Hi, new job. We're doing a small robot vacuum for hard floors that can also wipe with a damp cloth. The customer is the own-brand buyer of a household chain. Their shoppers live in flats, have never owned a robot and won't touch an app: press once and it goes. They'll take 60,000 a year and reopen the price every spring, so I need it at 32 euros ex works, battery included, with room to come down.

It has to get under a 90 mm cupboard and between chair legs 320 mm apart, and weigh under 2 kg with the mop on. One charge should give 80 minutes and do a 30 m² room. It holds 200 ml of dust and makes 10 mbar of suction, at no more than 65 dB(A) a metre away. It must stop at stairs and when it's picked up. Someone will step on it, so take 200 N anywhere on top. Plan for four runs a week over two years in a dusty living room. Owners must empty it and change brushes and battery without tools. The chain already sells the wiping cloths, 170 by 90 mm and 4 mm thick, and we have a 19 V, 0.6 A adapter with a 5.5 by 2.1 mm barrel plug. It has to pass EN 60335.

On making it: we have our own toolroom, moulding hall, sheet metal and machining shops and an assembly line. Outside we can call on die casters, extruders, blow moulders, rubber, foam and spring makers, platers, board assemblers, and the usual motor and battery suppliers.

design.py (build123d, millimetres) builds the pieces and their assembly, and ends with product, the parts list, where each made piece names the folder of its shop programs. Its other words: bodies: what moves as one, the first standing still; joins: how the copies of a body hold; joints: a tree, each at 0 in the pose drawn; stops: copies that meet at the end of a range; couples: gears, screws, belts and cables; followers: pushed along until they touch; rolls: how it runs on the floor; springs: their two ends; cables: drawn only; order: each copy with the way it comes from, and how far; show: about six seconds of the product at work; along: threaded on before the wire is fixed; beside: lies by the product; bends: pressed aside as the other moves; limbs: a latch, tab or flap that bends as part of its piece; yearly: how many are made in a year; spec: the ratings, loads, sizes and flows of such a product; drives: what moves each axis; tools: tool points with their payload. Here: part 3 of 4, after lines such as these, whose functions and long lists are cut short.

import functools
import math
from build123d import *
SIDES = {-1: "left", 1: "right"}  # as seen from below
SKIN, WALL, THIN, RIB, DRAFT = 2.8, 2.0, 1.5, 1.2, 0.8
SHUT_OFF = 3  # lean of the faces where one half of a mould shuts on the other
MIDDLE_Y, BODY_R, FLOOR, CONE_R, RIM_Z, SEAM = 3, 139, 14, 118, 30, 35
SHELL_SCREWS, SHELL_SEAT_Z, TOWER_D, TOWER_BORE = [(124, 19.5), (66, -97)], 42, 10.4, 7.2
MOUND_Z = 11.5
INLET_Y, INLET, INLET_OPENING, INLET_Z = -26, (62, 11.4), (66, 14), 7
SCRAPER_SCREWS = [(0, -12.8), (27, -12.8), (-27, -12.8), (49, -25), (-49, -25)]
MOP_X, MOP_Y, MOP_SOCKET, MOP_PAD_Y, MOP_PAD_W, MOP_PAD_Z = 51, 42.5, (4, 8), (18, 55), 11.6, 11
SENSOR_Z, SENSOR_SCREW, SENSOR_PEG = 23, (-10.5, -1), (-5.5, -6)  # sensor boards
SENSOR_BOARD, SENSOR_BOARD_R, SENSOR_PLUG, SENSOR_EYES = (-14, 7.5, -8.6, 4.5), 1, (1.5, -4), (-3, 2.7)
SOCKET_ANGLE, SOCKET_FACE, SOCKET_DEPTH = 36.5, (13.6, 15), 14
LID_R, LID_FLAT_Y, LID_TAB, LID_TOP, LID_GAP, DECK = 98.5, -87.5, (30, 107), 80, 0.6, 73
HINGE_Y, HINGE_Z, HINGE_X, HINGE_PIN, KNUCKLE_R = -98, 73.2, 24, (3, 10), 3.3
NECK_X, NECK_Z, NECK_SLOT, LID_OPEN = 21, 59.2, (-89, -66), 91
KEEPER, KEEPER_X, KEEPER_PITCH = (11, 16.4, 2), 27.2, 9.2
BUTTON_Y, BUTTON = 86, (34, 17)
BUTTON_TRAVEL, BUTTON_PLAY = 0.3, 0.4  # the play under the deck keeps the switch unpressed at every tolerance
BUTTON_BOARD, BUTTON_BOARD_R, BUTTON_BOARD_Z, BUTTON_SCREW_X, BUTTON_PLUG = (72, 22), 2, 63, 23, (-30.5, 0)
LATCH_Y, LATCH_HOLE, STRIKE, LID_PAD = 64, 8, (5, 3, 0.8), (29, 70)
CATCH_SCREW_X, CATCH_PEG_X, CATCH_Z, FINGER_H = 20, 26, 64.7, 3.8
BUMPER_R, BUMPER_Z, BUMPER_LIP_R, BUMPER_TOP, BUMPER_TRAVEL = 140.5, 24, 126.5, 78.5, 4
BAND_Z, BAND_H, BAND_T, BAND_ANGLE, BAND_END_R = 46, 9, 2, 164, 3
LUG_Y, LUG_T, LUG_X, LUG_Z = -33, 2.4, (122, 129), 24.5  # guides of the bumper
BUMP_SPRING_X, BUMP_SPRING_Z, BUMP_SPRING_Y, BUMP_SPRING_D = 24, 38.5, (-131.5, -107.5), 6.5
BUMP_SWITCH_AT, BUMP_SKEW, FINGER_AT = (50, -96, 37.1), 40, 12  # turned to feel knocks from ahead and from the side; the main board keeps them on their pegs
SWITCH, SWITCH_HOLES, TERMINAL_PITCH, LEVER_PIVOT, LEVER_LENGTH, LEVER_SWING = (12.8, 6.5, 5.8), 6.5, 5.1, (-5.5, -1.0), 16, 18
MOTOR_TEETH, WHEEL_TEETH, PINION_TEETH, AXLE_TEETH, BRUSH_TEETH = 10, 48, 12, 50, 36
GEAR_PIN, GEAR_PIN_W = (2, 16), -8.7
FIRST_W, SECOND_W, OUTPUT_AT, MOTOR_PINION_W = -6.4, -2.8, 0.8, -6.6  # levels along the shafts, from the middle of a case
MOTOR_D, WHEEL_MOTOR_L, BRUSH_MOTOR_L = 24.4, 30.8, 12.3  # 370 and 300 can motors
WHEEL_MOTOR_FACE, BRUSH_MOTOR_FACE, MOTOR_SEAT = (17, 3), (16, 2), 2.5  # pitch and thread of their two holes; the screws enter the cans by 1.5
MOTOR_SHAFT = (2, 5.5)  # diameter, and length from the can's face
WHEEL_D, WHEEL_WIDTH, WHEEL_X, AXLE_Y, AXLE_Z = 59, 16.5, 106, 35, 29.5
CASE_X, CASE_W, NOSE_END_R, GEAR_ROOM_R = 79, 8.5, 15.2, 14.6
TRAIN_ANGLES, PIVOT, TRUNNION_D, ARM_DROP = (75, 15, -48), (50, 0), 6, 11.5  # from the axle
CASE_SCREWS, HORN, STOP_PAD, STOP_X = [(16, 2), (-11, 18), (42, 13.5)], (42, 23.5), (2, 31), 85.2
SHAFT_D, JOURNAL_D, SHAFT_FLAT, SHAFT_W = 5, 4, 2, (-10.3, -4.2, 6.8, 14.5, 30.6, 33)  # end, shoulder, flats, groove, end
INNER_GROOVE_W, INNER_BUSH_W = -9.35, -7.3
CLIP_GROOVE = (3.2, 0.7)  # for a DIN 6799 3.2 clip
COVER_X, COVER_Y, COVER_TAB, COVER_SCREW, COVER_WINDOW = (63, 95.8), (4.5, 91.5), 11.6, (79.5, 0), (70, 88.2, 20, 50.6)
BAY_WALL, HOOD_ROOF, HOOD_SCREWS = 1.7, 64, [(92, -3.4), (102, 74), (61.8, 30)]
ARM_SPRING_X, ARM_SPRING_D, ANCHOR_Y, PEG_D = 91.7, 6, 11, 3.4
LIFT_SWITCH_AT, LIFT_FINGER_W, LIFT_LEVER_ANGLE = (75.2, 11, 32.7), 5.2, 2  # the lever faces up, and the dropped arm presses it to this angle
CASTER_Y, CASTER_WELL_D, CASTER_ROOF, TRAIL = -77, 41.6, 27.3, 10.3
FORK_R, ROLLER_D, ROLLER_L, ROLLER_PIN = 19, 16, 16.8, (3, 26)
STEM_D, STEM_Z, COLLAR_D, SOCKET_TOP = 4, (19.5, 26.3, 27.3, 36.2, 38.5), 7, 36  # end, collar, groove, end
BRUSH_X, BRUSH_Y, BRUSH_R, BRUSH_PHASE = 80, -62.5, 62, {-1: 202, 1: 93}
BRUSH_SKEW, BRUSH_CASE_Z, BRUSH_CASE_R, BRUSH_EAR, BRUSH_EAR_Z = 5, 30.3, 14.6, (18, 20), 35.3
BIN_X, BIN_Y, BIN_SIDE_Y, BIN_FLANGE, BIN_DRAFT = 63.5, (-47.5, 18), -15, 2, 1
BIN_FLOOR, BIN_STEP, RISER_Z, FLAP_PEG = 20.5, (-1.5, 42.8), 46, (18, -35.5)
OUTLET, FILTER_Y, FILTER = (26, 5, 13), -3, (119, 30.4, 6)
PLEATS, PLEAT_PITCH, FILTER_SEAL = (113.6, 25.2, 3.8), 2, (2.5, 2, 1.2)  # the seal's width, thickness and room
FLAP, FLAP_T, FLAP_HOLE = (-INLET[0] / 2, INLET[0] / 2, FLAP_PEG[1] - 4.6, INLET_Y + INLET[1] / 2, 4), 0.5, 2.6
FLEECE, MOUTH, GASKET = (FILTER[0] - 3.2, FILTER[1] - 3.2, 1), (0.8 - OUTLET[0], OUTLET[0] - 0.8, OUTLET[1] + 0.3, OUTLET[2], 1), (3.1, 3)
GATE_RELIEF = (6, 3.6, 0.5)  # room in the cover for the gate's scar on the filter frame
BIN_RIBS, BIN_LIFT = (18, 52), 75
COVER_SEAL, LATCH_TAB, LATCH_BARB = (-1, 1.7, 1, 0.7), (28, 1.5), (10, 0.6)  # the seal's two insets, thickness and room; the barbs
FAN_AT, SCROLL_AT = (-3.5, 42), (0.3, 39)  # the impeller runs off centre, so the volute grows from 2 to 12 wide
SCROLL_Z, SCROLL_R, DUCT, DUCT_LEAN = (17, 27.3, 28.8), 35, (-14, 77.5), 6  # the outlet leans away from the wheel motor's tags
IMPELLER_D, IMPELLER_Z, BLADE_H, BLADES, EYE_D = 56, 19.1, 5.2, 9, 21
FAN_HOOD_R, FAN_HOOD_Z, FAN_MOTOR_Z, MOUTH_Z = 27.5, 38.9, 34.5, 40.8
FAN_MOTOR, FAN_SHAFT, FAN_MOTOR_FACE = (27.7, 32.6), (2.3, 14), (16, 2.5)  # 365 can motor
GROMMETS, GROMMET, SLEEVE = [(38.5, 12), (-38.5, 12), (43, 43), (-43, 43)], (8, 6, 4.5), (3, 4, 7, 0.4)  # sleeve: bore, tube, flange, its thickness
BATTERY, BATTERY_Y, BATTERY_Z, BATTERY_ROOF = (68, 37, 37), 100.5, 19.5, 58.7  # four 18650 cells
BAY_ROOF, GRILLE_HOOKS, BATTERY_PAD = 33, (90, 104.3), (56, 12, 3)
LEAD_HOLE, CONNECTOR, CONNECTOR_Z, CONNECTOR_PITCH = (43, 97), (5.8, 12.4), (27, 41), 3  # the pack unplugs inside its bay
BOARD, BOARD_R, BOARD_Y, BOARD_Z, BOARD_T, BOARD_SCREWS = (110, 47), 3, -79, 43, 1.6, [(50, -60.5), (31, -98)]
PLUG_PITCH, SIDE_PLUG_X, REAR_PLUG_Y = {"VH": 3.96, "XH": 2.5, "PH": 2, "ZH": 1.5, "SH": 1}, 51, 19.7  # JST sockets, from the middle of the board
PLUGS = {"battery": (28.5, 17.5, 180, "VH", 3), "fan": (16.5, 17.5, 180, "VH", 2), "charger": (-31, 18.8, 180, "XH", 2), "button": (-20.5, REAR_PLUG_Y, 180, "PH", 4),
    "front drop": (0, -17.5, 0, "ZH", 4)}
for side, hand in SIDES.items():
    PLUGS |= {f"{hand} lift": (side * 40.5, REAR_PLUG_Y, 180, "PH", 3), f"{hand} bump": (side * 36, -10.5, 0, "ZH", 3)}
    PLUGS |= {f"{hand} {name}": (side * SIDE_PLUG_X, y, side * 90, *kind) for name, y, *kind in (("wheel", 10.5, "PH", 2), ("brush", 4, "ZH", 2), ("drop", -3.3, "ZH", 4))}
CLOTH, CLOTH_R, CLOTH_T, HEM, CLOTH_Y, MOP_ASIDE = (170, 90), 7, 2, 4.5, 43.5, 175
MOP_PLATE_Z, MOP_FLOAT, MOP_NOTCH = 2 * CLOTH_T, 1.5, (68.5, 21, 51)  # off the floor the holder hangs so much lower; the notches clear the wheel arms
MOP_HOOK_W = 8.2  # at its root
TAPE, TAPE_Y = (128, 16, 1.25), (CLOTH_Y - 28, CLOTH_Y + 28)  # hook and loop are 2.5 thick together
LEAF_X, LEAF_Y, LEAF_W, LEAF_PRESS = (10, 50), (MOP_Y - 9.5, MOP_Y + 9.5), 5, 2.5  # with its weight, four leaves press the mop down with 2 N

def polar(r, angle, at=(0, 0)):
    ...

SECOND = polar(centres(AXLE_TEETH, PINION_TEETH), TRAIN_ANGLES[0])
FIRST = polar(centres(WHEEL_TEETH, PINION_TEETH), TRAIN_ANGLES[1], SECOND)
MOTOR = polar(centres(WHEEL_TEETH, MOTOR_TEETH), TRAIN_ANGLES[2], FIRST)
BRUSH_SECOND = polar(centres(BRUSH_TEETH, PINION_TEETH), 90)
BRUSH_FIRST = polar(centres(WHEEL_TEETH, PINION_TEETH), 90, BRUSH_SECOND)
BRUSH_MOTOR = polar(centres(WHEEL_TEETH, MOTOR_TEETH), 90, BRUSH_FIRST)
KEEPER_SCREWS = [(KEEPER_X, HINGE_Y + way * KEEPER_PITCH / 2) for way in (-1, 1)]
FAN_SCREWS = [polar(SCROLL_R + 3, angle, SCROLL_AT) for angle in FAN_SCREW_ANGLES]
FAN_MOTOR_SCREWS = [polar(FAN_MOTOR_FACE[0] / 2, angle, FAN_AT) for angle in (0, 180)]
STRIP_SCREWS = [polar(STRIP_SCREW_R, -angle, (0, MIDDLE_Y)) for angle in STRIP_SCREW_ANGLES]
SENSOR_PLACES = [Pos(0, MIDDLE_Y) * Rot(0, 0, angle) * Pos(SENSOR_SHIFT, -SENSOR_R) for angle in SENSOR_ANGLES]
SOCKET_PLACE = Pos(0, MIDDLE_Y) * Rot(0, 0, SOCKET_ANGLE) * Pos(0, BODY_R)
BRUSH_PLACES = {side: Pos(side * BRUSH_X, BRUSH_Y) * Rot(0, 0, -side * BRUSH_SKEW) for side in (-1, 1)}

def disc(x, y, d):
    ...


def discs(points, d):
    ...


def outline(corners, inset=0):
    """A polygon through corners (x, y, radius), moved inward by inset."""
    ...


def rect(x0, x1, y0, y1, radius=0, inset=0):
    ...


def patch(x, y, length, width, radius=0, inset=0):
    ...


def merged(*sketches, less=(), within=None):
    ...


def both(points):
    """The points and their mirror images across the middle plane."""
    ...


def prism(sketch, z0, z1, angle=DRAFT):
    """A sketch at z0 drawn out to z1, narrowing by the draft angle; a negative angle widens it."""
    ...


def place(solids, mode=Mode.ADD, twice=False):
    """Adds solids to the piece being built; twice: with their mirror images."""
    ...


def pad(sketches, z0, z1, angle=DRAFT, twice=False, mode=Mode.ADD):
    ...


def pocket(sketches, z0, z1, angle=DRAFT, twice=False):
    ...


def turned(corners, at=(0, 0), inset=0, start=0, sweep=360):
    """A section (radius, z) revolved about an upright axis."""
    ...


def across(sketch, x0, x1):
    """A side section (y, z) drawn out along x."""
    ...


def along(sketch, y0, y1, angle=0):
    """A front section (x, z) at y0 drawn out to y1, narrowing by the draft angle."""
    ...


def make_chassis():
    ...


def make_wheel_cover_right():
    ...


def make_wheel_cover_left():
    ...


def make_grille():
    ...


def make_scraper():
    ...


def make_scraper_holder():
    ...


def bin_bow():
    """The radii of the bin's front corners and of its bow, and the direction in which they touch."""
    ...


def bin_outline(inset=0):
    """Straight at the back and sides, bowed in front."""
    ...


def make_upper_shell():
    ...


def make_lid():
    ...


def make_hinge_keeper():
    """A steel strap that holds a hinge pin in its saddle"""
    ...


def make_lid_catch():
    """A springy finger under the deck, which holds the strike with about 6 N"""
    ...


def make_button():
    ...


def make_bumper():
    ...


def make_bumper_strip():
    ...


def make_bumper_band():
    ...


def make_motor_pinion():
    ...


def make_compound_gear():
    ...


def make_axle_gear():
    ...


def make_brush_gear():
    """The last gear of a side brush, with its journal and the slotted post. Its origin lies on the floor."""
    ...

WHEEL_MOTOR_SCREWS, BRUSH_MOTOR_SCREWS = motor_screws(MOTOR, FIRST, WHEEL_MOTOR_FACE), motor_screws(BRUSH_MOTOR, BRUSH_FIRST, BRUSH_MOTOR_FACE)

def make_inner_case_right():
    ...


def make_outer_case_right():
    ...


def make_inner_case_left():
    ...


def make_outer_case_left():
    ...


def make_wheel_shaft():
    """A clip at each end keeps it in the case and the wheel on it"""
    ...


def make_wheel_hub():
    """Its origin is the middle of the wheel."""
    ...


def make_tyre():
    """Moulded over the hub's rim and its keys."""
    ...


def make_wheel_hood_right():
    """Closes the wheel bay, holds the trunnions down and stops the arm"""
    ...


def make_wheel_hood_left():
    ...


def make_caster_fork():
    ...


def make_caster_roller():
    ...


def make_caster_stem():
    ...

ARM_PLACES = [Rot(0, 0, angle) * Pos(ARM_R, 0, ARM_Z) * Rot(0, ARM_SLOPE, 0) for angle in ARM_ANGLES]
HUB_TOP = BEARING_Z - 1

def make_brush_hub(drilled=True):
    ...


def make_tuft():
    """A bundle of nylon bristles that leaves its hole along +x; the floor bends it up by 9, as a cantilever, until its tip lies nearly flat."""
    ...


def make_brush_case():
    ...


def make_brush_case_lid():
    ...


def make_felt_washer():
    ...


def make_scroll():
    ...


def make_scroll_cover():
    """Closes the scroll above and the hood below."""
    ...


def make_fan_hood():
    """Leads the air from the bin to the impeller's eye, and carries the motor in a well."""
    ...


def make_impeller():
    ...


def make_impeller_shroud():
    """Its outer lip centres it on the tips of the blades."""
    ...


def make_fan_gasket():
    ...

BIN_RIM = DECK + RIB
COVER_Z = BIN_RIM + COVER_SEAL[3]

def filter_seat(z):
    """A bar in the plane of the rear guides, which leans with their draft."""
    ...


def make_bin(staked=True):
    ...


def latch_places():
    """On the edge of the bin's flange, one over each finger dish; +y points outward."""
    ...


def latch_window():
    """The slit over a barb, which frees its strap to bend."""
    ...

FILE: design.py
def make_bin_cover():
    """Four straps snap under the bin's flange and squeeze the seal; a thumb pries the rear two off to empty it."""
    top, foot, (length, reach), (width, barb) = COVER_Z + THIN, DECK - THIN, LATCH_TAB, LATCH_BARB
    catch = across(outline([(0.5, foot), (0.1, foot), (-barb, DECK - 0.5), (-barb, DECK - 0.1), (0.5, DECK - 0.1)]), -width / 2, width / 2)
    with BuildPart() as cover:
        pad(merged(bin_outline(-BIN_FLANGE), *[spot * rect(-length / 2, length / 2, -3, reach, 1) for spot in latch_places()]), COVER_Z, top, 0)
        pad([spot * rect(3 - length / 2, length / 2 - 3, 0.15, reach) for spot in latch_places()], COVER_Z, foot, 0.6)
        place([spot * catch for spot in latch_places()])
        place([spot * latch_window() for spot in latch_places()], Mode.SUBTRACT)
        with BuildPart():
            pad(bin_outline(THIN + 0.1), COVER_Z, DECK - 2, BIN_DRAFT)
            pocket(bin_outline(THIN + 0.15 + RIB), COVER_Z, DECK - 3, -0.6)
        pad(filter_seat(DECK - 2.4), COVER_Z, DECK - 2.4, 0.6)
        pocket(patch(0, FILTER_Y + FILTER[2] - 1, *GATE_RELIEF[:2], 1), COVER_Z, COVER_Z + GATE_RELIEF[2])
        ribs = merged(*[patch(x, 0, RIB, 120) for x, _ in both([(x, 0) for x in BIN_RIBS])], merged(bin_outline(0), less=[bin_outline(RIB + 0.3)]), within=bin_outline(0))
        pad(ribs, top, LID_TOP - SKIN - 0.1, 0)  # the shut lid keeps the bin down on its gasket
    return cover.part

def seal_corners(inset):
    """The bin's outline as corners with radii."""
    corner, bow, angle = bin_bow()
    x, back, shoulder = BIN_X - inset, BIN_Y[1] - inset, BIN_SIDE_Y + (corner - inset) * math.tan(math.radians(angle / 2))
    nose = BIN_Y[0] + bow + (bow - inset) / math.sin(math.radians(angle))
    return [(0, nose, bow - inset - 0.2), (x, shoulder, corner - inset), (x, back, 3 - inset), (-x, back, 3 - inset), (-x, shoulder, corner - inset)]


def make_cover_seal():
    """Stretched over the cover's skirt, so that it comes off with the cover"""
    outer, inner, thickness, _ = COVER_SEAL
    with BuildPart() as seal:
        pad(merged(outline(seal_corners(outer)), less=[outline(seal_corners(inner))]), 0, thickness, 0)
    return seal.part


def filter_windows():
    pitch = (FILTER[0] - 4) / 4
    return [patch((k - 1.5) * pitch, 0, pitch - 2, FILTER[1] - 6, 1) for k in range(4)]


def make_filter_frame():
    with BuildPart() as frame:
        ledge = FILTER[2] - FLEECE[2]
        pad(patch(0, 0, *FILTER[:2]), 0, FILTER[2], 0.6)
        pocket(patch(0, 0, FILTER[0] - 2.6, FILTER[1] - 2.6, 1), FILTER[2], ledge, 0)
        pocket(patch(0, 0, *PLEATS[:2], 0, -0.15), ledge - PLEATS[2], FILTER[2], -0.6)
        pocket(filter_windows(), -1, 4, 0)
    return frame.part


def make_filter():
    """The coarse fleece that keeps hair and fluff off the pleats"""
    with BuildPart() as fleece:
        pad(patch(0, 0, *FLEECE[:2], 1), 0, FLEECE[2], 0)
    return fleece.part


def make_pleats():
    """The fine filter, with about 100 cm2 of fleece"""
    length, width, depth = PLEATS
    folds, lap = 2 * round(length / PLEAT_PITCH), 0.8
    zigzag = [(length * (k / folds - 0.5), (depth - lap) * (k % 2)) for k in range(folds + 1)]
    with BuildPart() as pleats:
        add(along(outline(zigzag + [(x, z + lap) for x, z in zigzag[::-1]]), -width / 2, width / 2))
    return pleats.part


def make_filter_seal():
    width, thickness, _ = FILTER_SEAL
    with BuildPart() as seal:
        pad(merged(patch(0, 0, *FILTER[:2], 1), less=[patch(0, 0, FILTER[0] - 2 * width, FILTER[1] - 2 * width, 1)]), 0, thickness, 0)
    return seal.part


def make_flap():
    """Keeps the dust in when the fan stops"""
    with BuildPart() as flap:
        pad(rect(*FLAP), RISER_Z, RISER_Z + FLAP_T, 0)
        pocket(discs(both([FLAP_PEG]), FLAP_HOLE), RISER_Z - 1, RISER_Z + 1, 0)
    return flap.part


def make_battery_pad():
    with BuildPart() as foam:
        pad(patch(0, 0, *BATTERY_PAD[:2], 2), 0, BATTERY_PAD[2], 0)
    return foam.part


# ---------------------------------------------------------------- Mop: x and y as on the robot, the pile on the floor
def mop_window(inner, top):
    """The opening under a hook's barb, from x = inner outward; its sides lean as the hook's do"""
    outer = MOP_X + MOP_SOCKET[0] / 2 + 2.2
    return prism(rect(MOP_X - 3, outer, MOP_Y - MOP_HOOK_W / 2, MOP_Y + MOP_HOOK_W / 2), MOP_PLATE_Z, top, SHUT_OFF) & prism(rect(inner, outer + 1, MOP_Y - 9, MOP_Y + 9), 0, top + 1, 0)


def leaf_window(y, top):
    """The opening under a leaf"""
    return prism(rect(LEAF_X[0], LEAF_X[1] + 2, y - LEAF_W / 2 - 1.2, y + LEAF_W / 2 + 1.2), MOP_PLATE_Z, top, SHUT_OFF)


def make_mop_holder():
    """It floats on its two hooks, so that the wheels keep their load."""
    under, catch, leaf_top = MOP_PLATE_Z, MOP_PAD_Z + SKIN + MOP_FLOAT, MOP_PAD_Z + LEAF_PRESS
    face, ceiling = MOP_X + MOP_SOCKET[0] / 2 - 0.1, MOP_PLATE_Z + 2 * TAPE[2]
    x, front, back, (notch_x, notch_front, notch_back) = CLOTH[0] / 2 - 3, CLOTH_Y - CLOTH[1] / 2 + 3, CLOTH_Y + CLOTH[1] / 2 - 3, MOP_NOTCH
    half = [(x, front, 5), (x, notch_front, 1), (notch_x, notch_front, 2), (notch_x, notch_back, 2), (x, notch_back, 1), (x, back, 5)]
    with BuildPart() as holder:
        pad(outline(half + [(-px, *rest) for px, *rest in half[::-1]]), under, under + WALL)
        # Two channels take the tapes
        pad([patch(0, y, *TAPE[:2], 1, -0.5 - WALL) for y in TAPE_Y], under + 1, ceiling + WALL)
        pocket([patch(0, y, *TAPE[:2], 1, -0.5) for y in TAPE_Y], under, ceiling)
        # Four leaves bear on the pads of the chassis, and two hooks slide in its sockets
        root, tip = LEAF_X
        leaf = outline([(root - 1, under), (root, under), (tip - 2, leaf_top - THIN), (tip, leaf_top - THIN), (tip, leaf_top), (tip - 2, leaf_top), (root, under + THIN),
            (root - 1, under + THIN)])
        place([leaf_window(y, under + 3) for y in LEAF_Y], Mode.SUBTRACT, twice=True)
        place([along(leaf, y - LEAF_W / 2, y + LEAF_W / 2) for y in LEAF_Y], twice=True)
        place(mop_window(face - 0.1, under + 3), Mode.SUBTRACT, twice=True)
        hook = outline([(face - 1.5, under + 1), (face - 0.1, under + 1), (face, catch), (face + 0.6, catch + 0.6), (face + 0.6, catch + 1), (face - 0.2, catch + 2.6),
            (face - 1, catch + 2.6)])
        with BuildPart():
            place(along(hook, MOP_Y - 5, MOP_Y + 5), twice=True)
            pad(patch(0, MOP_Y, 120, MOP_HOOK_W), under, catch + 3, SHUT_OFF, mode=Mode.INTERSECT)
    return holder.part


def make_mop_cloth():
    with BuildPart() as cloth:
        pad(patch(0, 0, *CLOTH, CLOTH_R), 0, CLOTH_T, 0)
    return cloth.part


def make_mop_pile():
    with BuildPart() as pile:
        pad(patch(0, 0, *CLOTH, CLOTH_R, HEM), 0, CLOTH_T, 0)
    return pile.part


# ---------------------------------------------------------------- Circuit boards
def bare_board(edge, holes):
    with BuildPart() as board:
        extrude(edge, amount=BOARD_T)
        pocket([disc(*hole) for hole in holes], -1, 3, 0)
    return board.part


MAIN_HOLES = [(x, y - BOARD_Y, 3.2) for x, y in both(BOARD_SCREWS)]
BUTTON_HOLES = [(x, y, 2.5) for x, y in both([(BUTTON_SCREW_X, 0)])]
SENSOR_HOLES = [(*SENSOR_SCREW, 2.5), (*SENSOR_PEG, 2.2)]


def make_main_board():
    return bare_board(patch(0, 0, *BOARD, BOARD_R), MAIN_HOLES)


def make_button_board():
    return bare_board(patch(0, 0, *BUTTON_BOARD, BUTTON_BOARD_R), BUTTON_HOLES)


def make_sensor_board():
    return bare_board(rect(*SENSOR_BOARD, SENSOR_BOARD_R), SENSOR_HOLES)


# ---------------------------------------------------------------- Springs and bought parts
def tube(outer, bore, length):
    with BuildPart() as part:
        with BuildSketch():
            Circle(outer / 2)
            Circle(bore / 2, mode=Mode.SUBTRACT)
        extrude(amount=length)
    return part.part


ARM_SPRING_L = AXLE_Y + HORN[0] - ANCHOR_Y + PEG_D  # inside its hooks, which bear on the far sides of the pegs
BUMP_SPRING_L = BUMP_SPRING_Y[1] - BUMP_SPRING_Y[0]
ARM_WIRE, BUMP_WIRE = 0.7, 0.5


def make_arm_spring():
    return tube(ARM_SPRING_D, ARM_SPRING_D - 2 * ARM_WIRE, ARM_SPRING_L)


def make_bumper_spring():
    return tube(BUMP_SPRING_D, BUMP_SPRING_D - 2 * BUMP_WIRE, BUMP_SPRING_L)


def make_screw(d, length, head_d, head_h, point):
    """A pan head screw with a cross recess."""
    with BuildPart() as screw:
        add(turned([(0, -length), (d / 2 - 0.5 * point, -length), (d / 2, point - length), (d / 2, 0), (head_d / 2, 0), (head_d / 2, 0.55 * head_h),
            (head_d / 3, head_h), (0, head_h)]))
        pocket([patch(0, 0, 0.55 * head_d, 0.13 * head_d), patch(0, 0, 0.13 * head_d, 0.55 * head_d)], head_h + 1, 0.4 * head_h, 0)
    return screw.part


def make_pin(d, length):
    with BuildPart() as pin:
        Cylinder(d / 2, length, align=(Align.CENTER, Align.CENTER, Align.MIN))
        chamfer(pin.edges().filter_by(GeomType.CIRCLE), d / 10)
    return pin.part


def make_clip():
    with BuildPart() as clip:
        pad(merged(disc(0, 0, 7), less=[disc(0, 0, CLIP_GROOVE[0]), rect(0, 5, -1.35, 1.35)]), 0, 0.6, 0)
    return clip.part


def make_can(d, length, boss_d, shaft_d, screw_pitch, screw_d):
    """A brushed motor's can behind its face at z = 0, with two solder tags."""
    with BuildPart() as can:
        add(turned([(0, -length - 1.8), (3.2, -length - 1.8), (3.2, -length), (d / 2, -length, 0.6), (d / 2, 0, 1), (boss_d / 2, 0), (boss_d / 2, THIN), (0, THIN)]))
        pad([patch(0, way * (d / 2 - 3), 2, 0.5) for way in (-1, 1)], -length, -length - 2.2, 0)
        pocket(disc(0, 0, shaft_d + 0.06), 2, 1 - length, 0)
        pocket(discs(both([(screw_pitch / 2, 0)]), screw_d), 1, -4, 0)
    return can.part


def make_rotor(inside, d, outside):
    with BuildPart() as rotor:
        pad(disc(0, 0, d), 1.1 - inside, outside, 0)
    return rotor.part


def make_switch():
    """The lever lies on the -y side."""
    length, height, width = SWITCH
    with BuildPart() as body:
        pad(rect(-length / 2, length / 2, 0, height), 0, width, 0)
        pad(rect(LEVER_PIVOT[0] - 0.9, LEVER_PIVOT[0] + 0.9, LEVER_PIVOT[1] - 0.9, 0.5), 0.4, width - 0.4, 0)
        pocket(rect(LEVER_PIVOT[0] - 1, LEVER_PIVOT[0] + 1, -3, -0.05), 0.8, width - 0.8, 0)
        pocket(disc(*LEVER_PIVOT, 1.06), 0, width, 0)
        pad([rect(x - 0.45, x + 0.45, height, height + 3.5) for x in (-TERMINAL_PITCH, 0, TERMINAL_PITCH)], width / 2 - 0.25, width / 2 + 0.25, 0)
        pocket(discs(both([(SWITCH_HOLES / 2, 5)]), 2), -1, width + 1, 0)
    return body.part


def make_switch_lever():
    """The origin is its pivot."""
    with BuildPart() as lever:
        pad([rect(0, LEVER_LENGTH, -0.3, 0), disc(0, 0, 1.4)], 0.9, SWITCH[2] - 0.9, 0)
        pad(disc(0, 0, 1), 0.4, SWITCH[2] - 0.4, 0)
    return lever.part


def make_tactile_switch():
    with BuildPart() as body:
        pad(patch(0, 0, 6, 6), 0, 3.5, 0)
        pocket(disc(0, 0, 3.56), 4, 2 - BUTTON_TRAVEL, 0)
    return body.part


def make_battery():
    length, width, height = BATTERY
    with BuildPart() as pack:
        add(across(patch(0, height / 2, width, height, 9.2), -length / 2, length / 2))
    return pack.part


def make_socket():
    """Barrel socket 5.5 x 2.1; the origin is the middle of its face's lower edge."""
    width, height = SOCKET_FACE
    with BuildPart() as socket:
        add(along(rect(0.1 - width / 2, width / 2 - 0.1, 0, height - 0.1), -0.3, -SKIN - 0.7))
        add(along(rect(-width / 2 - 2, width / 2 + 2, 0, height + 1), -SKIN - 0.7, -SKIN - 2))
        add(along(rect(-4.5, 4.5, 0, 13), -SKIN - 2, 0.1 - SOCKET_DEPTH))
        add(along(merged(disc(0, 8.5, 6.3), less=[disc(0, 8.5, 2)]), 0, -10), mode=Mode.SUBTRACT)
        place([along(patch(x, 9, 0.5, 2.4), 1 - SOCKET_DEPTH, -3 - SOCKET_DEPTH) for x in (-2.5, 2.5)])
    return socket.part


def make_connector():
    (width, length), (low, high), roof = CONNECTOR, CONNECTOR_Z, BAY_ROOF + WALL
    with BuildPart() as connector:
        pad(patch(0, 0, width, length - 2.8), low, high, 0)
        pad(patch(0, 0, width + 2, length + 2), roof, roof + 1, 0)
        edge = length / 2
        ear = [(edge, roof), (edge, BAY_ROOF - 0.1), (edge + 0.5, BAY_ROOF - 0.1), (edge, BAY_ROOF - 2.5), (edge - 0.7, BAY_ROOF - 2.5), (edge - 0.7, roof)]
        place([across(outline([(way * y, z) for y, z in ear]), -2, 2) for way in (-1, 1)])
    return connector.part


def make_grommet():
    outer, neck, height = GROMMET
    lip = (height - SCROLL_Z[2] + SCROLL_Z[1]) / 2
    with BuildPart() as grommet:
        add(turned([(SLEEVE[1] / 2, 0), (outer / 2, 0), (outer / 2, lip), (neck / 2, lip), (neck / 2, height - lip), (outer / 2, height - lip), (outer / 2, height),
            (SLEEVE[1] / 2, height)]))
    return grommet.part


def make_sleeve():
    """The screw clamps this, and not the rubber."""
    bore, outer, flange, thickness = SLEEVE
    top = GROMMET[2]
    with BuildPart() as sleeve:
        add(turned([(bore / 2, 0), (outer / 2, 0), (outer / 2, top), (flange / 2, top), (flange / 2, top + thickness), (bore / 2, top + thickness)]))
    return sleeve.part


def make_lid_pad():
    with BuildPart() as foot:
        Cone(4.2, 5, 3, align=(Align.CENTER, Align.CENTER, Align.MAX))
    return foot.part


def make_tape():
    with BuildPart() as tape:
        pad(patch(0, 0, *TAPE[:2]), 0, TAPE[2], 0)
    return tape.part


# ---------------------------------------------------------------- Places
FLIP = Rot(180, 0, 0)


def meshed(turn, teeth, at, mate_teeth, mate_at):
    """The angle of a gear that meshes with one standing at the angle turn."""
    line = math.degrees(math.atan2(mate_at[1] - at[1], mate_at[0] - at[0]))
    return line + 180 + 180 / mate_teeth - (turn - line) * teeth / mate_teeth


def train_turns(turn, teeth, second, first, motor):
    b = meshed(turn, teeth, (0, 0), PINION_TEETH, second)
    a = meshed(b, WHEEL_TEETH, second, PINION_TEETH, first)
    return b, a, meshed(a, WHEEL_TEETH, first, MOTOR_TEETH, motor)


WHEEL_TURNS = train_turns(0, AXLE_TEETH, SECOND, FIRST, MOTOR)
BRUSH_TURNS = {side: train_turns(BRUSH_PHASE[side] + 90 + side * BRUSH_SKEW, BRUSH_TEETH, BRUSH_SECOND, BRUSH_FIRST, BRUSH_MOTOR) for side in SIDES}
WHEEL_MOTOR_TURN = TRAIN_ANGLES[2] + 90


def case_place(side):
    return Plane((side * CASE_X, AXLE_Y, AXLE_Z), x_dir=(0, side, 0), z_dir=(side, 0, 0)).location


def in_case(side, at, w, turn=0):
    """A place in a wheel's gear case; z points outward."""
    return case_place(side) * Pos(side * at[0], at[1], w) * Rot(0, 0, turn if side > 0 else 180 - turn)


def in_brush(side, at, w, turn=0):
    """A place in a brush's gear case; z points down."""
    return BRUSH_PLACES[side] * Pos(*at, BRUSH_CASE_Z - w) * Rot(0, 0, turn) * FLIP


def brush_place(side, z=0, turn=0):
    return Pos(side * BRUSH_X, BRUSH_Y, z) * Rot(0, 0, BRUSH_PHASE[side] + turn)


def bump_switch_place(side):
    x, y, z = BUMP_SWITCH_AT
    return Pos(x, y, z + SWITCH[2]) * Rot(0, 0, BUMP_SKEW) * Rot(0, 180, 0) if side > 0 else Pos(-x, y, z) * Rot(0, 0, -BUMP_SKEW)


def lift_switch_place(side):
    x, y, z = LIFT_SWITCH_AT
    return Plane((side * x, y - side * SWITCH[2] / 2, z), x_dir=(side, 0, 0), z_dir=(0, side, 0)).location


def lever_place(switch, angle):
    return switch * Pos(*LEVER_PIVOT) * Rot(0, 0, -angle)


def point(location):
    return [round(v, 3) for v in location.position]


FAN_MOTOR_PLACE = Pos(*FAN_AT, FAN_MOTOR_Z) * FLIP
FILTER_PLACE = Pos(0, FILTER_Y + FILTER[2], BIN_STEP[1] + THIN + FILTER[1] / 2) * Rot(90, 0, 0)
MOP_PLACE = Pos(0, MOP_ASIDE)
GROMMET_Z = (SCROLL_Z[1] + SCROLL_Z[2] - GROMMET[2]) / 2
KEEPER_Z = HINGE_Z - HINGE_PIN[0] / 2 - 0.1 - KEEPER[2]
TAPE_PLACES = [MOP_PLACE * Pos(0, y, MOP_PLATE_Z) for y in TAPE_Y]

if __name__ == "__main__":
    small_screw, long_screw, screw = make_screw(2.2, 6.5, 4.2, 1.8, 1.76), make_screw(2.2, 13, 4.2, 1.8, 1.76), make_screw(2.9, 9.5, 5.5, 2.4, 2.3)
    motor_screw, brush_motor_screw, fan_motor_screw = make_screw(3, 4, 5.6, 2.4, 0.3), make_screw(2, 3, 4, 1.6, 0.25), make_screw(2.5, 4, 5, 2.1, 0.3)
    pinion, compound, gear_pin, clip = make_motor_pinion(), make_compound_gear(), make_pin(*GEAR_PIN), make_clip()
    axle_gear, shaft, wheel_hub, tyre = make_axle_gear(), make_wheel_shaft(), make_wheel_hub(), make_tyre()
    inner_bush, outer_bush, arm_spring, bumper_spring = tube(7, JOURNAL_D, 3), tube(8, SHAFT_D, 6), make_arm_spring(), make_bumper_spring()
    wheel_motor, wheel_rotor = make_can(MOTOR_D, WHEEL_MOTOR_L, 6.4, MOTOR_SHAFT[0], *WHEEL_MOTOR_FACE), make_rotor(WHEEL_MOTOR_L, *MOTOR_SHAFT)
    brush_motor, brush_rotor = make_can(MOTOR_D, BRUSH_MOTOR_L, 6.4, MOTOR_SHAFT[0], *BRUSH_MOTOR_FACE), make_rotor(BRUSH_MOTOR_L, *MOTOR_SHAFT)
    brush_case, brush_lid, brush_gear, brush_hub, tuft, felt = make_brush_case(), make_brush_case_lid(), make_brush_gear(), make_brush_hub(), make_tuft(), make_felt_washer()
    hinge_pin, keeper, sleeve = make_pin(*HINGE_PIN), make_hinge_keeper(), make_sleeve()
    scroll_screw, fan_screw = make_screw(2.2, 9.5, 4.2, 1.8, 1.76), make_screw(2.9, 13, 5.5, 2.4, 2.3)
    switch, lever, sensor_board, grommet, lid_pad, tape = make_switch(), make_switch_lever(), make_sensor_board(), make_grommet(), make_lid_pad(), make_tape()
    assembly = Compound(children=[
        Location() * make_chassis(),  # Chassis-1
        Location() * make_upper_shell(),  # Upper shell-1
        *[Pos(*at, SHELL_SEAT_Z) * FLIP * screw for at in both(SHELL_SCREWS)],  # Shell screw
        Location() * make_lid(),  # Lid-1
        *[Pos(*at, DECK + 3) * lid_pad for at in both([LID_PAD])],  # Lid pad
        *[Pos(side * HINGE_X, HINGE_Y, HINGE_Z) * Rot(0, -side * 90, 0) * hinge_pin for side in SIDES],  # Hinge pin
        *[Pos(side * KEEPER_X, HINGE_Y, KEEPER_Z) * keeper for side in SIDES],  # Hinge keeper
        *[Pos(*at, KEEPER_Z) * FLIP * small_screw for at in both(KEEPER_SCREWS)],  # Keeper screw
        Pos(0, LATCH_Y, CATCH_Z) * make_lid_catch(),  # Lid catch-1
        Pos(CATCH_SCREW_X, LATCH_Y, CATCH_Z) * FLIP * small_screw,  # Catch screw-1
        Pos(0, BUTTON_Y) * make_button(),  # Button-1
        Pos(0, BUTTON_Y, BUTTON_BOARD_Z) * make_button_board(),  # Button board-1
        Pos(0, BUTTON_Y, BUTTON_BOARD_Z + BOARD_T) * make_tactile_switch(),  # Tactile switch-1
        Pos(0, BUTTON_Y, BUTTON_BOARD_Z + BOARD_T + 2) * prism(disc(0, 0, 3.5), 0, 3, 0),  # Tactile switch plunger-1
        *[Pos(*at, BUTTON_BOARD_Z) * FLIP * small_screw for at in both([(BUTTON_SCREW_X, BUTTON_Y)])],  # Button board screw
        Location() * make_bumper(),  # Bumper-1
        Pos(0, MIDDLE_Y, BAND_Z) * make_bumper_band(),  # Bumper band-1
        Location() * make_bumper_strip(),  # Bumper strip-1
        *[Pos(*at, BUMPER_Z - 1.4) * FLIP * small_screw for at in STRIP_SCREWS],  # Strip screw
        *[Pos(side * BUMP_SPRING_X, BUMP_SPRING_Y[1], BUMP_SPRING_Z) * Rot(90, 0, 0) * bumper_spring for side in SIDES],  # Bumper spring
        *[bump_switch_place(side) * switch for side in SIDES],  # Bump switch
        *[lever_place(bump_switch_place(side), LEVER_SWING) * lever for side in SIDES],  # Bump switch lever
        case_place(-1) * make_inner_case_left(),  # Left inner gear case-1
        case_place(-1) * make_outer_case_left(),  # Left outer gear case-1
        case_place(1) * make_inner_case_right(),  # Right inner gear case-1
        case_place(1) * make_outer_case_right(),  # Right outer gear case-1
        *[in_case(side, at, CASE_W) * long_screw for side in SIDES for at in CASE_SCREWS],  # Gear case screw
        *[in_case(side, MOTOR, -CASE_W, WHEEL_MOTOR_TURN) * wheel_motor for side in SIDES],  # Wheel motor
        *[in_case(side, MOTOR, -CASE_W) * wheel_rotor for side in SIDES],  # Wheel motor shaft
        *[in_case(side, at, MOTOR_SEAT - CASE_W) * motor_screw for side in SIDES for at in WHEEL_MOTOR_SCREWS],  # Motor screw
        *[in_brush(side, at, THIN - CASE_W) * brush_motor_screw for side in SIDES for at in BRUSH_MOTOR_SCREWS],  # Brush motor screw
        *[in_case(side, MOTOR, MOTOR_PINION_W, WHEEL_TURNS[2]) * pinion for side in SIDES],  # Motor pinion
        *[in_brush(side, BRUSH_MOTOR, MOTOR_PINION_W, BRUSH_TURNS[side][2]) * pinion for side in SIDES],  # Motor pinion
        *[in_case(side, *at) * compound for side in SIDES for at in ((FIRST, FIRST_W, WHEEL_TURNS[1]), (SECOND, SECOND_W, WHEEL_TURNS[0]))],  # Compound gear
        *[in_brush(side, *at) * compound for side in SIDES for at in ((BRUSH_FIRST, FIRST_W, BRUSH_TURNS[side][1]), (BRUSH_SECOND, SECOND_W, BRUSH_TURNS[side][0]))],  # Compound gear
        *[in_case(side, at, GEAR_PIN_W) * gear_pin for side in SIDES for at in (FIRST, SECOND)],  # Gear pin
        *[in_brush(side, at, GEAR_PIN_W) * gear_pin for side in SIDES for at in (BRUSH_FIRST, BRUSH_SECOND)],  # Gear pin
        *[in_case(side, (0, 0), OUTPUT_AT) * axle_gear for side in SIDES],  # Axle gear
        *[in_case(side, (0, 0), 0) * shaft for side in SIDES],  # Wheel shaft
        *[in_case(side, (0, 0), INNER_BUSH_W) * inner_bush for side in SIDES],  # Inner bush
        *[in_case(side, (0, 0), SHAFT_W[2] + 0.2) * outer_bush for side in SIDES],  # Outer bush
        *[in_case(side, (0, 0), WHEEL_X - CASE_X) * wheel_hub for side in SIDES],  # Wheel hub
        *[in_case(side, (0, 0), WHEEL_X - CASE_X) * tyre for side in SIDES],  # Tyre
        *[in_case(side, (0, 0), SHAFT_W[4] + 0.05) * clip for side in SIDES],  # Clip
        *[Pos(side * ARM_SPRING_X, AXLE_Y + HORN[0] + PEG_D / 2, AXLE_Z + HORN[1]) * Rot(90, 0, 0) * arm_spring for side in SIDES],  # Suspension spring
        Location() * make_wheel_hood_left(),  # Left wheel hood-1
        Location() * make_wheel_hood_right(),  # Right wheel hood-1
        *[Pos(side * x, y, AXLE_Z + SKIN) * screw for side in SIDES for x, y in HOOD_SCREWS],  # Hood screw
        *[lift_switch_place(side) * switch for side in SIDES],  # Lift switch
        *[lever_place(lift_switch_place(side), LEVER_SWING) * lever for side in SIDES],  # Lift switch lever
        Location() * make_wheel_cover_left(),  # Left wheel cover-1
        Location() * make_wheel_cover_right(),  # Right wheel cover-1
        *[Pos(side * COVER_SCREW[0], COVER_SCREW[1], FLOOR + 0.7) * FLIP * small_screw for side in SIDES],  # Cover screw
        Pos(0, CASTER_Y) * make_caster_fork(),  # Caster fork-1
        Pos(0, CASTER_Y) * make_caster_stem(),  # Caster stem-1
        Pos(0, CASTER_Y, STEM_Z[3] + 0.05) * clip,  # Clip-3
        *[in_case(side, (0, 0), INNER_GROOVE_W + 0.05) * clip for side in SIDES],  # Inner clip
        Pos(-ROLLER_PIN[1] / 2, CASTER_Y + TRAIL, ROLLER_D / 2) * Rot(0, 90, 0) * make_pin(*ROLLER_PIN),  # Caster pin-1
        Pos(0, CASTER_Y + TRAIL, ROLLER_D / 2) * Rot(0, 90, 0) * make_caster_roller(),  # Caster roller-1
        *[BRUSH_PLACES[side] * brush_case for side in SIDES],  # Brush gear case
        *[BRUSH_PLACES[side] * brush_lid for side in SIDES],  # Brush gear case lid
        *[in_brush(side, at, -CASE_W) * FLIP * screw for side in SIDES for at in both([BRUSH_EAR])],  # Brush drive screw
        *[in_brush(side, BRUSH_MOTOR, -CASE_W) * brush_motor for side in SIDES],  # Brush motor
        *[in_brush(side, BRUSH_MOTOR, -CASE_W) * brush_rotor for side in SIDES],  # Brush motor shaft
        *[brush_place(side, 0, 90) * brush_gear for side in SIDES],  # Brush gear
        *[brush_place(side, HUB_TOP) * felt for side in SIDES],  # Felt washer
        *[brush_place(side) * brush_hub for side in SIDES],  # Brush hub
        *[brush_place(side) * arm * tuft for side in SIDES for arm in ARM_PLACES],  # Bristle tuft
        Location() * make_scraper(),  # Scraper-1
        Location() * make_scraper_holder(),  # Scraper holder-1
        *[Pos(*at, MOUND_Z - SKIN + 0.7) * FLIP * small_screw for at in SCRAPER_SCREWS],  # Scraper screw
        Location() * make_scroll(),  # Fan scroll-1
        Location() * make_scroll_cover(),  # Scroll cover-1
        Location() * make_fan_hood(),  # Fan hood-1
        *[Pos(*at, SCROLL_Z[2] + WALL) * scroll_screw for at in FAN_SCREWS],  # Scroll screw
        FAN_MOTOR_PLACE * make_can(*FAN_MOTOR, 10, FAN_SHAFT[0], *FAN_MOTOR_FACE),  # Fan motor-1
        FAN_MOTOR_PLACE * make_rotor(FAN_MOTOR[1], *FAN_SHAFT),  # Fan motor shaft-1
        *[Pos(*at, FAN_MOTOR_Z - THIN) * FLIP * fan_motor_screw for at in FAN_MOTOR_SCREWS],  # Fan motor screw
        Pos(*FAN_AT, IMPELLER_Z) * make_impeller(),  # Impeller-1
        Pos(*FAN_AT, IMPELLER_Z + 1.2 + BLADE_H) * make_impeller_shroud(),  # Impeller shroud-1

        *[Pos(*at, GROMMET_Z) * grommet for at in GROMMETS],  # Fan grommet
        *[Pos(*at, GROMMET_Z) * sleeve for at in GROMMETS],  # Grommet sleeve
        *[Pos(*at, GROMMET_Z + GROMMET[2] + SLEEVE[3]) * fan_screw for at in GROMMETS],  # Fan screw
        Pos(0, 0, MOUTH_Z) * make_fan_gasket(),  # Fan gasket-1
        Location() * make_bin(),  # Bin-1
        Location() * make_bin_cover(),  # Bin cover-1
        Pos(0, 0, BIN_RIM) * make_cover_seal(),  # Cover seal-1
        FILTER_PLACE * make_filter_frame(),  # Filter frame-1
        FILTER_PLACE * Pos(0, 0, FILTER[2] - FLEECE[2]) * make_filter(),  # Filter-1
        FILTER_PLACE * Pos(0, 0, FILTER[2] - FLEECE[2] - PLEATS[2]) * make_pleats(),  # Pleated filter-1
        FILTER_PLACE * Pos(0, 0, -FILTER_SEAL[1]) * make_filter_seal(),  # Filter seal-1
        Location() * make_flap(),  # Bin flap-1
        Pos(0, BATTERY_Y, BATTERY_Z) * make_battery(),  # Battery-1
        Pos(0, BATTERY_Y, BATTERY_ROOF - BATTERY_PAD[2]) * make_battery_pad(),  # Battery pad-1
        Pos(*LEAD_HOLE) * make_connector(),  # Battery connector-1
        Location() * make_grille(),  # Grille-1
        SOCKET_PLACE * Pos(0, 0, SEAM) * make_socket(),  # Charging socket-1
        Pos(0, BOARD_Y, BOARD_Z) * make_main_board(),  # Main board-1
        *[Pos(*at, BOARD_Z + BOARD_T) * screw for at in both(BOARD_SCREWS)],  # Board screw
        *[spot * Pos(0, 0, SENSOR_Z) * sensor_board for spot in SENSOR_PLACES],  # Drop sensor board
        *[spot * Pos(*SENSOR_SCREW, SENSOR_Z + BOARD_T) * small_screw for spot in SENSOR_PLACES],  # Sensor screw
        MOP_PLACE * make_mop_holder(),  # Mop holder-1
        *[spot * Pos(0, 0, TAPE[2]) * tape for spot in TAPE_PLACES],  # Hook tape
        *[spot * tape for spot in TAPE_PLACES],  # Loop tape
        MOP_PLACE * Pos(0, CLOTH_Y, CLOTH_T) * make_mop_cloth(),  # Mop cloth-1
        MOP_PLACE * Pos(0, CLOTH_Y) * make_mop_pile(),  # Mop pile-1
    ])


# ---------------------------------------------------------------- Cables
WIRE, POWER_WIRE, FINE_WIRE = 1.1, 1.4, 0.9  # 26, 22 and 28 AWG
RED, DARK, YELLOW, WHITE = "red plastic", "black plastic", "yellow plastic", "white plastic"
LANE_Z, BOARD_TOP = HOOD_ROOF + BAY_WALL + 1.8, BOARD_Z + BOARD_T


def cable(d, finish, corners, arm=None):
    """Straight runs between corners, with round bends; the end rides on the arm, if there is one."""
    corners, through = [Vector(corner) for corner in corners], []
    ways = [(b - a).normalized() for a, b in zip(corners, corners[1:])]
    for corner, before, after in zip(corners[1:], ways, ways[1:]):
        run = 3.6 * d * math.tan(math.radians(before.get_angle(after)) / 2)
        through += [(corner - before * run, before), (corner + after * run, after)]
    through = [(corners[0], ways[0]), *through, (corners[-1], ways[-1])]
    return {"d": d, "finish": finish, "through": [[arm if arm and k == len(through) - 1 else "chassis", [round(v, 2) for v in at], [round(v, 3) for v in way]] for k,
        (at, way) in enumerate(through)]}


def pin_at(plug, pin):
    """A pin of a socket on the main board, counted from 0."""
    x, y, angle, series, pins = PLUGS[plug]
    return polar((pin - (pins - 1) / 2) * PLUG_PITCH[series], angle, (x, y + BOARD_Y))


def to_lane(plug, pin, height, lane):
    """Up out of a socket, outward, and rearward over a wheel hood."""
    x, y = pin_at(plug, pin)
    return [(x, y, BOARD_TOP), (x, y, height), (lane, y, height), (lane, -12, LANE_Z)]


def motor_tag(motor, d, length, k):
    return (motor * Pos(0, (2 * k - 1) * (d / 2 - 3), -length - 2.2)).position


cables = []
for k, finish in enumerate((RED, DARK, YELLOW)):
    lane, (x, y) = 79.8 + 1.5 * k, (LEAD_HOLE[0], LEAD_HOLE[1] + CONNECTOR_PITCH * (k - 1))
    cables.append(cable(POWER_WIRE, finish, [*to_lane("battery", k, 66, lane), (lane, y, LANE_Z), (x, y, LANE_Z), (x, y, CONNECTOR_Z[1])]))
    # The pack's own lead is 140 long and lies behind it, so that the pack comes right out before it is unplugged
    low, high, behind, tap = 18.6 + 1.5 * k, 28 + 1.5 * k, BATTERY_Y + BATTERY[1] / 2 + 4, BATTERY_Y + 5
    cables.append(cable(POWER_WIRE, finish, [(x, y, CONNECTOR_Z[0]), (x, y, low), (x, BATTERY_Y + 8, low), (x, behind, high), (-x, behind, high), (-x, tap, high),
        (-BATTERY[0] / 2, tap, high)]))
for k, finish in enumerate((RED, DARK)):
    lane, tag = 73 + 1.5 * k, motor_tag(FAN_MOTOR_PLACE, *FAN_MOTOR, 1 - k) + Vector(1, 0, -1)
    y = tag.Y if k else 44
    cables.append(cable(POWER_WIRE, finish, [*to_lane("fan", k, 67.5, lane), (lane, y, LANE_Z), *([] if k else [(14, y, tag.Z), (14, tag.Y, tag.Z)]), tag]))
    lane, (tag, behind) = -80 - 1.5 * k, [(SOCKET_PLACE * Pos(2.5 - 5 * k, -SOCKET_DEPTH - depth, SEAM + 9)).position for depth in (3, 7.3)]
    cables.append(cable(WIRE, finish, [*to_lane("charger", k, 58 + k, lane), (lane, 70, LANE_Z), (behind.X, behind.Y, LANE_Z), behind, tag]))
for k, finish in enumerate((RED, DARK, WHITE, YELLOW)):
    lane, y = -72.8 - k, BUTTON_Y + 1.5 - k
    cables.append(cable(FINE_WIRE, finish, [*to_lane("button", k, 61 + k, lane), (lane, y, LANE_Z), (BUTTON_PLUG[0] - 12, y, BUTTON_BOARD_Z + BOARD_T + 1),
        (BUTTON_PLUG[0], y, BUTTON_BOARD_Z + BOARD_T + 1)]))
for k, finish in enumerate((RED, DARK, WHITE, YELLOW)):
    front, *ends = [(spot * Pos(*SENSOR_PLUG, SENSOR_Z + BOARD_T) * Pos((1.5 - k) * PLUG_PITCH["SH"], 0)).position for spot in SENSOR_PLACES]
    x, y = pin_at("front drop", k)
    cables.append(cable(FINE_WIRE, finish, [(x, y, BOARD_TOP + 1.5), (x, y - 9, BOARD_TOP + 1.5), (front.X, front.Y, BOARD_Z - 2), front]))
    for (side, hand), end in zip(SIDES.items(), ends[::-1]):
        x, y = pin_at(f"{hand} drop", k)
        cables.append(cable(FINE_WIRE, finish, [(x, y, BOARD_TOP), (x, y, 60 + k), (side * 78, y + 8, 60 + k), (end.X, end.Y, 60 + k), end]))
for side, hand in SIDES.items():
    for k, finish in enumerate((RED, DARK)):
        # Wheel motor, with a loop of slack beside the arm
        lane, y = side * (70 + 1.3 * k), 56 + 6 * k
        tag = max((motor_tag(in_case(side, MOTOR, -CASE_W, WHEEL_MOTOR_TURN), MOTOR_D, WHEEL_MOTOR_L, j) for j in (0, 1)), key=lambda at: at.Y if k else -at.Y)
        cables.append(cable(WIRE, finish, [*to_lane(f"{hand} wheel", k, 57 + k, lane), (lane, y, LANE_Z), (side * 52, y, LANE_Z), (side * 44, y, 58),
            (tag.X - side * 4.5, tag.Y, 58), tag - Vector(side * 4.5, 0, -4.5), tag], f"{hand} arm"))
        # Brush motor
        (x, y), tag = pin_at(f"{hand} brush", k), motor_tag(in_brush(side, BRUSH_MOTOR, -CASE_W), MOTOR_D, BRUSH_MOTOR_L, k)
        cables.append(cable(WIRE, finish, [(x, y, BOARD_TOP), (x, y, 57), (side * (92 - 2 * k), y + 14, 57), (tag.X, tag.Y, 58), tag]))
        # Lift switch, on its two outer terminals, which are joined until the lever is pressed
        tip = (lift_switch_place(side) * Pos(TERMINAL_PITCH * (2 * k - 1), SWITCH[1] + 2, SWITCH[2] / 2)).position - Vector(0, 0.25, 0)
        cables.append(cable(WIRE, YELLOW, [*to_lane(f"{hand} lift", k, 60 + 1.3 * k, tip.X)[:3], (tip.X, -4, 60 + 1.3 * k), (tip.X, -4, tip.Z), tip]))
        # Bump switch
        tip = (bump_switch_place(side) * Pos(TERMINAL_PITCH * (k - 1), SWITCH[1] + 3.5, SWITCH[2] / 2)).position
        (x, y), out, under = pin_at(f"{hand} bump", k), side * (59.4 + 1.3 * k), -80 + 1.5 * k
        cables.append(cable(WIRE, YELLOW, [(x, y, BOARD_TOP), (x, y, 56.6), (out, under, 56.6), (out, under, tip.Z), (tip.X, under, tip.Z), tip]))

# ---------------------------------------------------------------- Product
X, Y, UP, DOWN, FRONT = [1, 0, 0], [0, 1, 0], [0, 0, 1], [0, 0, -1], [0, -1, 0]
WHEEL_RATIO = WHEEL_TEETH / MOTOR_TEETH * WHEEL_TEETH / PINION_TEETH * AXLE_TEETH / PINION_TEETH
BRUSH_RATIO = WHEEL_RATIO * BRUSH_TEETH / AXLE_TEETH
FLAP_ROOT = FLAP_PEG[1] + 2.5
BLACK = "#2b2b2d plastic"


def copies(name, *numbers):
    return [f"{name}-{n}" for n in numbers]


def put(names, way=None, travel=0, **more):
    return {"put": [names] if isinstance(names, str) else names, **({"from": way, "travel": travel} if way else {}), **more}


def made(name, material="ABS", finish=BLACK, **more):
    return {name: {"folder": name.lower().replace(" ", "_"), "material": material, "finish": finish, **more}}


def motor_unit(name, rating, grams, face, pitch):
    spacing, screw_d = face
    holes = [{"male": False, "d": screw_d, "pitch": pitch, "from": [x, 0, 0], "to": [x, 0, -4]} for x in (-spacing / 2, spacing / 2)]
    return {name: {"bought": rating, "material": "steel", "finish": "zinc steel", "grams": grams, "threads": holes},
            name + " shaft": {"bought": rating, "material": "steel", "finish": "steel"}}


def switch_unit(name):
    rating = "lever microswitch 12.8 x 6.5 x 5.8, 30 V 0.1 A, sprung lever"
    return {name: {"bought": rating, "material": "PA6", "finish": "black plastic", "grams": 0.6},
        name + " lever": {"bought": rating, "material": "stainless steel 304", "finish": "steel", "grams": 0.1}}


pieces = {}
for name in ("Chassis", "Upper shell", "Bumper", "Bumper strip", "Left inner gear case", "Left outer gear case", "Right inner gear case", "Right outer gear case",
             "Wheel hub", "Left wheel hood", "Right wheel hood", "Left wheel cover", "Right wheel cover", "Brush gear case lid", "Scraper holder",
             "Fan scroll", "Scroll cover", "Fan hood", "Impeller", "Impeller shroud", "Grille", "Mop holder"):
    pieces |= made(name)
for entry in (
    made("Lid", finish="#f1f1f1 plastic"), made("Button", "PC", "#cfcfd1 plastic"), made("Lid catch", "acetal (POM)", flexible=True),
    made("Bumper band", "rubber", "black rubber"), made("Tyre", "TPE", "black rubber"), made("Scraper", "TPE", "black rubber"),
    made("Motor pinion", "PA6", "#e8dfc4 plastic"), made("Compound gear", "acetal (POM)", "white plastic"), made("Axle gear", "PA6", "#e8dfc4 plastic"), made("Brush gear",
        "PA6", "#46464c plastic"),
    made("Wheel shaft", "free-cutting steel 11SMnPb30", "nickel"), made("Caster stem", "cold-heading steel C10C", "zinc steel"),
    made("Hinge keeper", "galvanised steel DX51D", "zinc steel"), made("Suspension spring", "spring steel", "steel"), made("Bumper spring", "spring steel", "steel"),
    made("Brush gear case", "acetal (POM)"), made("Caster fork", "acetal (POM)"), made("Caster roller", "PA6"), made("Brush hub", "PP"), made("Felt washer",
        "felt", "grey felt"),
    made("Bin", "PP", "#b4b7bc plastic", set=True), made("Bin cover", "PP", "#cdcdcd plastic"), made("Filter frame", finish="white plastic"), made("Filter",
        "felt", "white felt"),
    made("Bin flap", "silicone", "#77726f rubber", flexible=True), made("Fan gasket", "foam", "black foam"), made("Battery pad", "foam", "black foam"),
    made("Cover seal", "foam", "white foam"), made("Filter seal", "foam", "black foam"),
    made("Main board", "FR4", "green"), made("Button board", "FR4", "green"), made("Drop sensor board", "FR4", "black plastic"),
    made("Mop cloth", "fabric", "#3d9bdc fabric"), made("Mop pile", "fabric", "#62b4e2 fabric"),
    motor_unit("Wheel motor", "brushed DC motor 370, 24.4 x 30.8, 12 V 2 W 6000 rpm, 3.2 mN m, knurled shaft, suppression capacitor", 53, WHEEL_MOTOR_FACE, 0.5),
    motor_unit("Brush motor", "brushed DC motor 300, 24.4 x 12.3, 12 V 0.6 W 8600 rpm, 0.6 mN m, knurled shaft, suppression capacitor", 22, BRUSH_MOTOR_FACE, 0.4),
    motor_unit("Fan motor", "brushed DC motor 365, 27.7 x 32.6, 14.4 V 10 W 14000 rpm, 5 mN m, knurled shaft, suppression capacitor", 66, FAN_MOTOR_FACE, 0.45),
    switch_unit("Bump switch"), switch_unit("Lift switch"),
    {name: {"bought": "TAPPING 2.9x9.5", "finish": "blackened steel"} for name in ("Shell screw", "Brush drive screw", "Board screw", "Hood screw")},
    {name: {"bought": "TAPPING 2.2x6.5"} for name in ("Keeper screw", "Button board screw", "Cover screw", "Scraper screw", "Catch screw", "Sensor screw")},
):
    pieces |= entry
pieces |= {
    "Strip screw": {"bought": "TAPPING 2.2x6.5", "finish": "blackened steel"},
    "Fan screw": {"bought": "TAPPING 2.9x13"},
    "Scroll screw": {"bought": "TAPPING 2.2x9.5"},
    "Gear case screw": {"bought": "TAPPING 2.2x13"},
    # The motors' screws carry a nylon locking patch
    "Motor screw": {"bought": "ISO7045 M3x4"},
    "Brush motor screw": {"bought": "ISO7045 M2x3"},
    "Fan motor screw": {"bought": "ISO7045 M2.5x4"},
    "Gear pin": {"bought": "ISO2338 2x16"},
    "Hinge pin": {"bought": "half-knurled steel hinge pin 3 x 10", "material": "steel", "finish": "steel", "grams": 0.55},
    "Caster pin": {"bought": "ISO2338 3x26"},
    "Clip": {"bought": "DIN6799 3.2"},
    "Inner clip": {"bought": "DIN6799 3.2"},
    "Lid pad": {"bought": "FOOT 10x3"},
    "Inner bush": {"bought": "oil-filled sintered bronze bush 4 x 7 x 3", "material": "sintered bronze", "finish": "bronze", "grams": 0.5},
    "Outer bush": {"bought": "oil-filled sintered bronze bush 5 x 8 x 6", "material": "sintered bronze", "finish": "bronze", "grams": 1.2},
    "Tactile switch": {"bought": "tactile switch 6 x 6 x 5, sprung, 12 V 50 mA", "material": "PA6", "finish": "black plastic", "grams": 0.25},
    "Tactile switch plunger": {"bought": "tactile switch 6 x 6 x 5, sprung, 12 V 50 mA", "material": "PA6", "finish": "black plastic", "grams": 0.05},
    "Bristle tuft": {"bought": "nylon bristle tuft, 45 long, fused root 3.2", "material": "PA6", "finish": "white plastic", "grams": 0.4, "flexible": True},
    "Pleated filter": {"bought": "mini-pleat fine filter pack of washable fleece, class E10, 113.6 x 25.2 x 3.8", "material": "felt", "finish": "white felt", "grams": 1.2},
    "Fan grommet": {"bought": "rubber grommet 4 x 8 x 4.5 for a 6 hole", "material": "rubber", "finish": "black rubber", "grams": 0.2},
    "Grommet sleeve": {"bought": "brass eyelet 3 x 4 x 4.5, flange 7", "material": "brass C260", "finish": "brass", "grams": 0.3},
    "Battery": {"bought": "lithium-ion battery pack 14.4 V 2.0 Ah, four 18650 cells, with protection board and thermistor", "material": "PVC",
        "finish": "#1458b8 plastic", "grams": 190},
    "Battery connector": {"bought": "keyed wire-to-wire connector, 3 pins at 3.0, 5 A, snap-in ears", "material": "PA6", "finish": "white plastic", "grams": 1.5},
    "Charging socket": {"bought": "DC barrel socket 5.5 x 2.1, 24 V 2 A, slide-in flange", "material": "PA6", "finish": "black plastic", "grams": 2.5},
    "Hook tape": {"bought": "hook-and-loop tape 16 wide, 2.5 mated", "material": "fabric", "finish": "black fabric", "grams": 0.6},
    "Loop tape": {"bought": "hook-and-loop tape 16 wide, 2.5 mated", "material": "fabric", "finish": "black fabric", "grams": 0.6},
}

bodies = {
    "chassis": ["Chassis-1"],
    "lid": ["Lid-1", *copies("Lid pad", 1, 2), *copies("Hinge pin", 1, 2)],
    "button": ["Button-1", "Tactile switch plunger-1"],
    "bumper": ["Bumper-1", "Bumper band-1", "Bumper strip-1", *copies("Strip screw", 1, 2, 3, 4)],
    "caster": ["Caster fork-1", "Caster stem-1", "Clip-3", "Caster pin-1"],
    "caster roller": ["Caster roller-1"],
    "bin": ["Bin-1", "Bin cover-1", "Bin flap-1", "Cover seal-1", "Filter frame-1", "Filter-1", "Pleated filter-1", "Filter seal-1"],
    "fan": ["Fan motor shaft-1", "Impeller-1", "Impeller shroud-1"],
}
joints = [
    # The catch holds the lid shut, and its weight holds it on the open stop; only between them a hand holds it
    {"name": "lid", "type": "hinge", "on": "chassis", "moves": "lid", "at": [0, HINGE_Y, HINGE_Z], "axis": X, "range": [0, LID_OPEN], "holds_by": "hand"},
    # The button only rests on the plunger, which stays down in its switch when the button rises through its play
    {"name": "button", "type": "slide", "on": "chassis", "moves": "button", "at": [0, BUTTON_Y, DECK], "axis": DOWN, "range": [-BUTTON_PLAY, BUTTON_TRAVEL]},
    # A knock from the side also shifts the bumper across, by 3 at most, and presses that side's switch
    {"name": "bumper", "type": "slide", "on": "chassis", "moves": "bumper", "at": [0, LUG_Y, SEAM], "axis": Y, "range": [0, BUMPER_TRAVEL]},
    {"name": "bin", "type": "slide", "on": "chassis", "moves": "bin", "at": [0, INLET_Y, DECK], "axis": UP, "range": [0, BIN_LIFT], "comes_out": True, "after": {"lid": 90},
        "holds_by": "hand"},
    {"name": "caster swivel", "type": "hinge", "on": "chassis", "moves": "caster", "at": [0, CASTER_Y, CASTER_ROOF], "axis": UP},
    {"name": "caster roller", "type": "hinge", "on": "caster", "moves": "caster roller", "at": [0, CASTER_Y + TRAIL, ROLLER_D / 2], "axis": X},
    {"name": "fan", "type": "hinge", "on": "chassis", "moves": "fan", "at": [*FAN_AT, FAN_MOTOR_Z], "axis": UP},
]
stops = [
    {"joint": "lid", "at": 0, "between": ["Lid pad-1", "Upper shell-1"]},
    {"joint": "lid", "at": LID_OPEN, "between": ["Lid-1", "Upper shell-1"]},
    {"joint": "button", "at": -BUTTON_PLAY, "between": ["Button-1", "Upper shell-1"]},
    {"joint": "button", "at": BUTTON_TRAVEL, "between": ["Tactile switch plunger-1", "Tactile switch-1"]},
    {"joint": "bumper", "at": 0, "between": ["Bumper strip-1", "Chassis-1"]},
    {"joint": "bumper", "at": BUMPER_TRAVEL, "between": ["Bumper-1", "Upper shell-1"]},
    {"joint": "bin", "at": 0, "between": ["Bin-1", "Upper shell-1"]},
]
joins = [
    ["Lid pad-1", "Lid-1", "glue"], ["Lid pad-2", "Lid-1", "glue"], ["Hinge pin-1", "Lid-1", "press"], ["Hinge pin-2", "Lid-1", "press"],
    ["Bumper band-1", "Bumper-1", "glue"], ["Tactile switch-1", "Button board-1", "solder"],
    ["Caster stem-1", "Caster fork-1", "press"], ["Caster pin-1", "Caster fork-1", "snap"], ["Clip-3", "Caster stem-1", "snap"],
    ["Impeller shroud-1", "Impeller-1", "weld"],  # by ultrasound, on the blades
    ["Bin cover-1", "Bin-1", "snap"], ["Pleated filter-1", "Filter frame-1", "glue"], ["Filter seal-1", "Filter frame-1", "glue"],
    ["Impeller-1", "Fan motor shaft-1", "press"], ["Fan gasket-1", "Fan hood-1", "glue"], ["Filter-1", "Filter frame-1", "glue"], ["Bin-1", "Bin flap-1", "stake"],
    ["Battery pad-1", "Chassis-1", "glue"], ["Battery connector-1", "Chassis-1", "snap"], ["Grille-1", "Chassis-1", "snap"], ["Mop pile-1", "Mop cloth-1", "sew"],
]
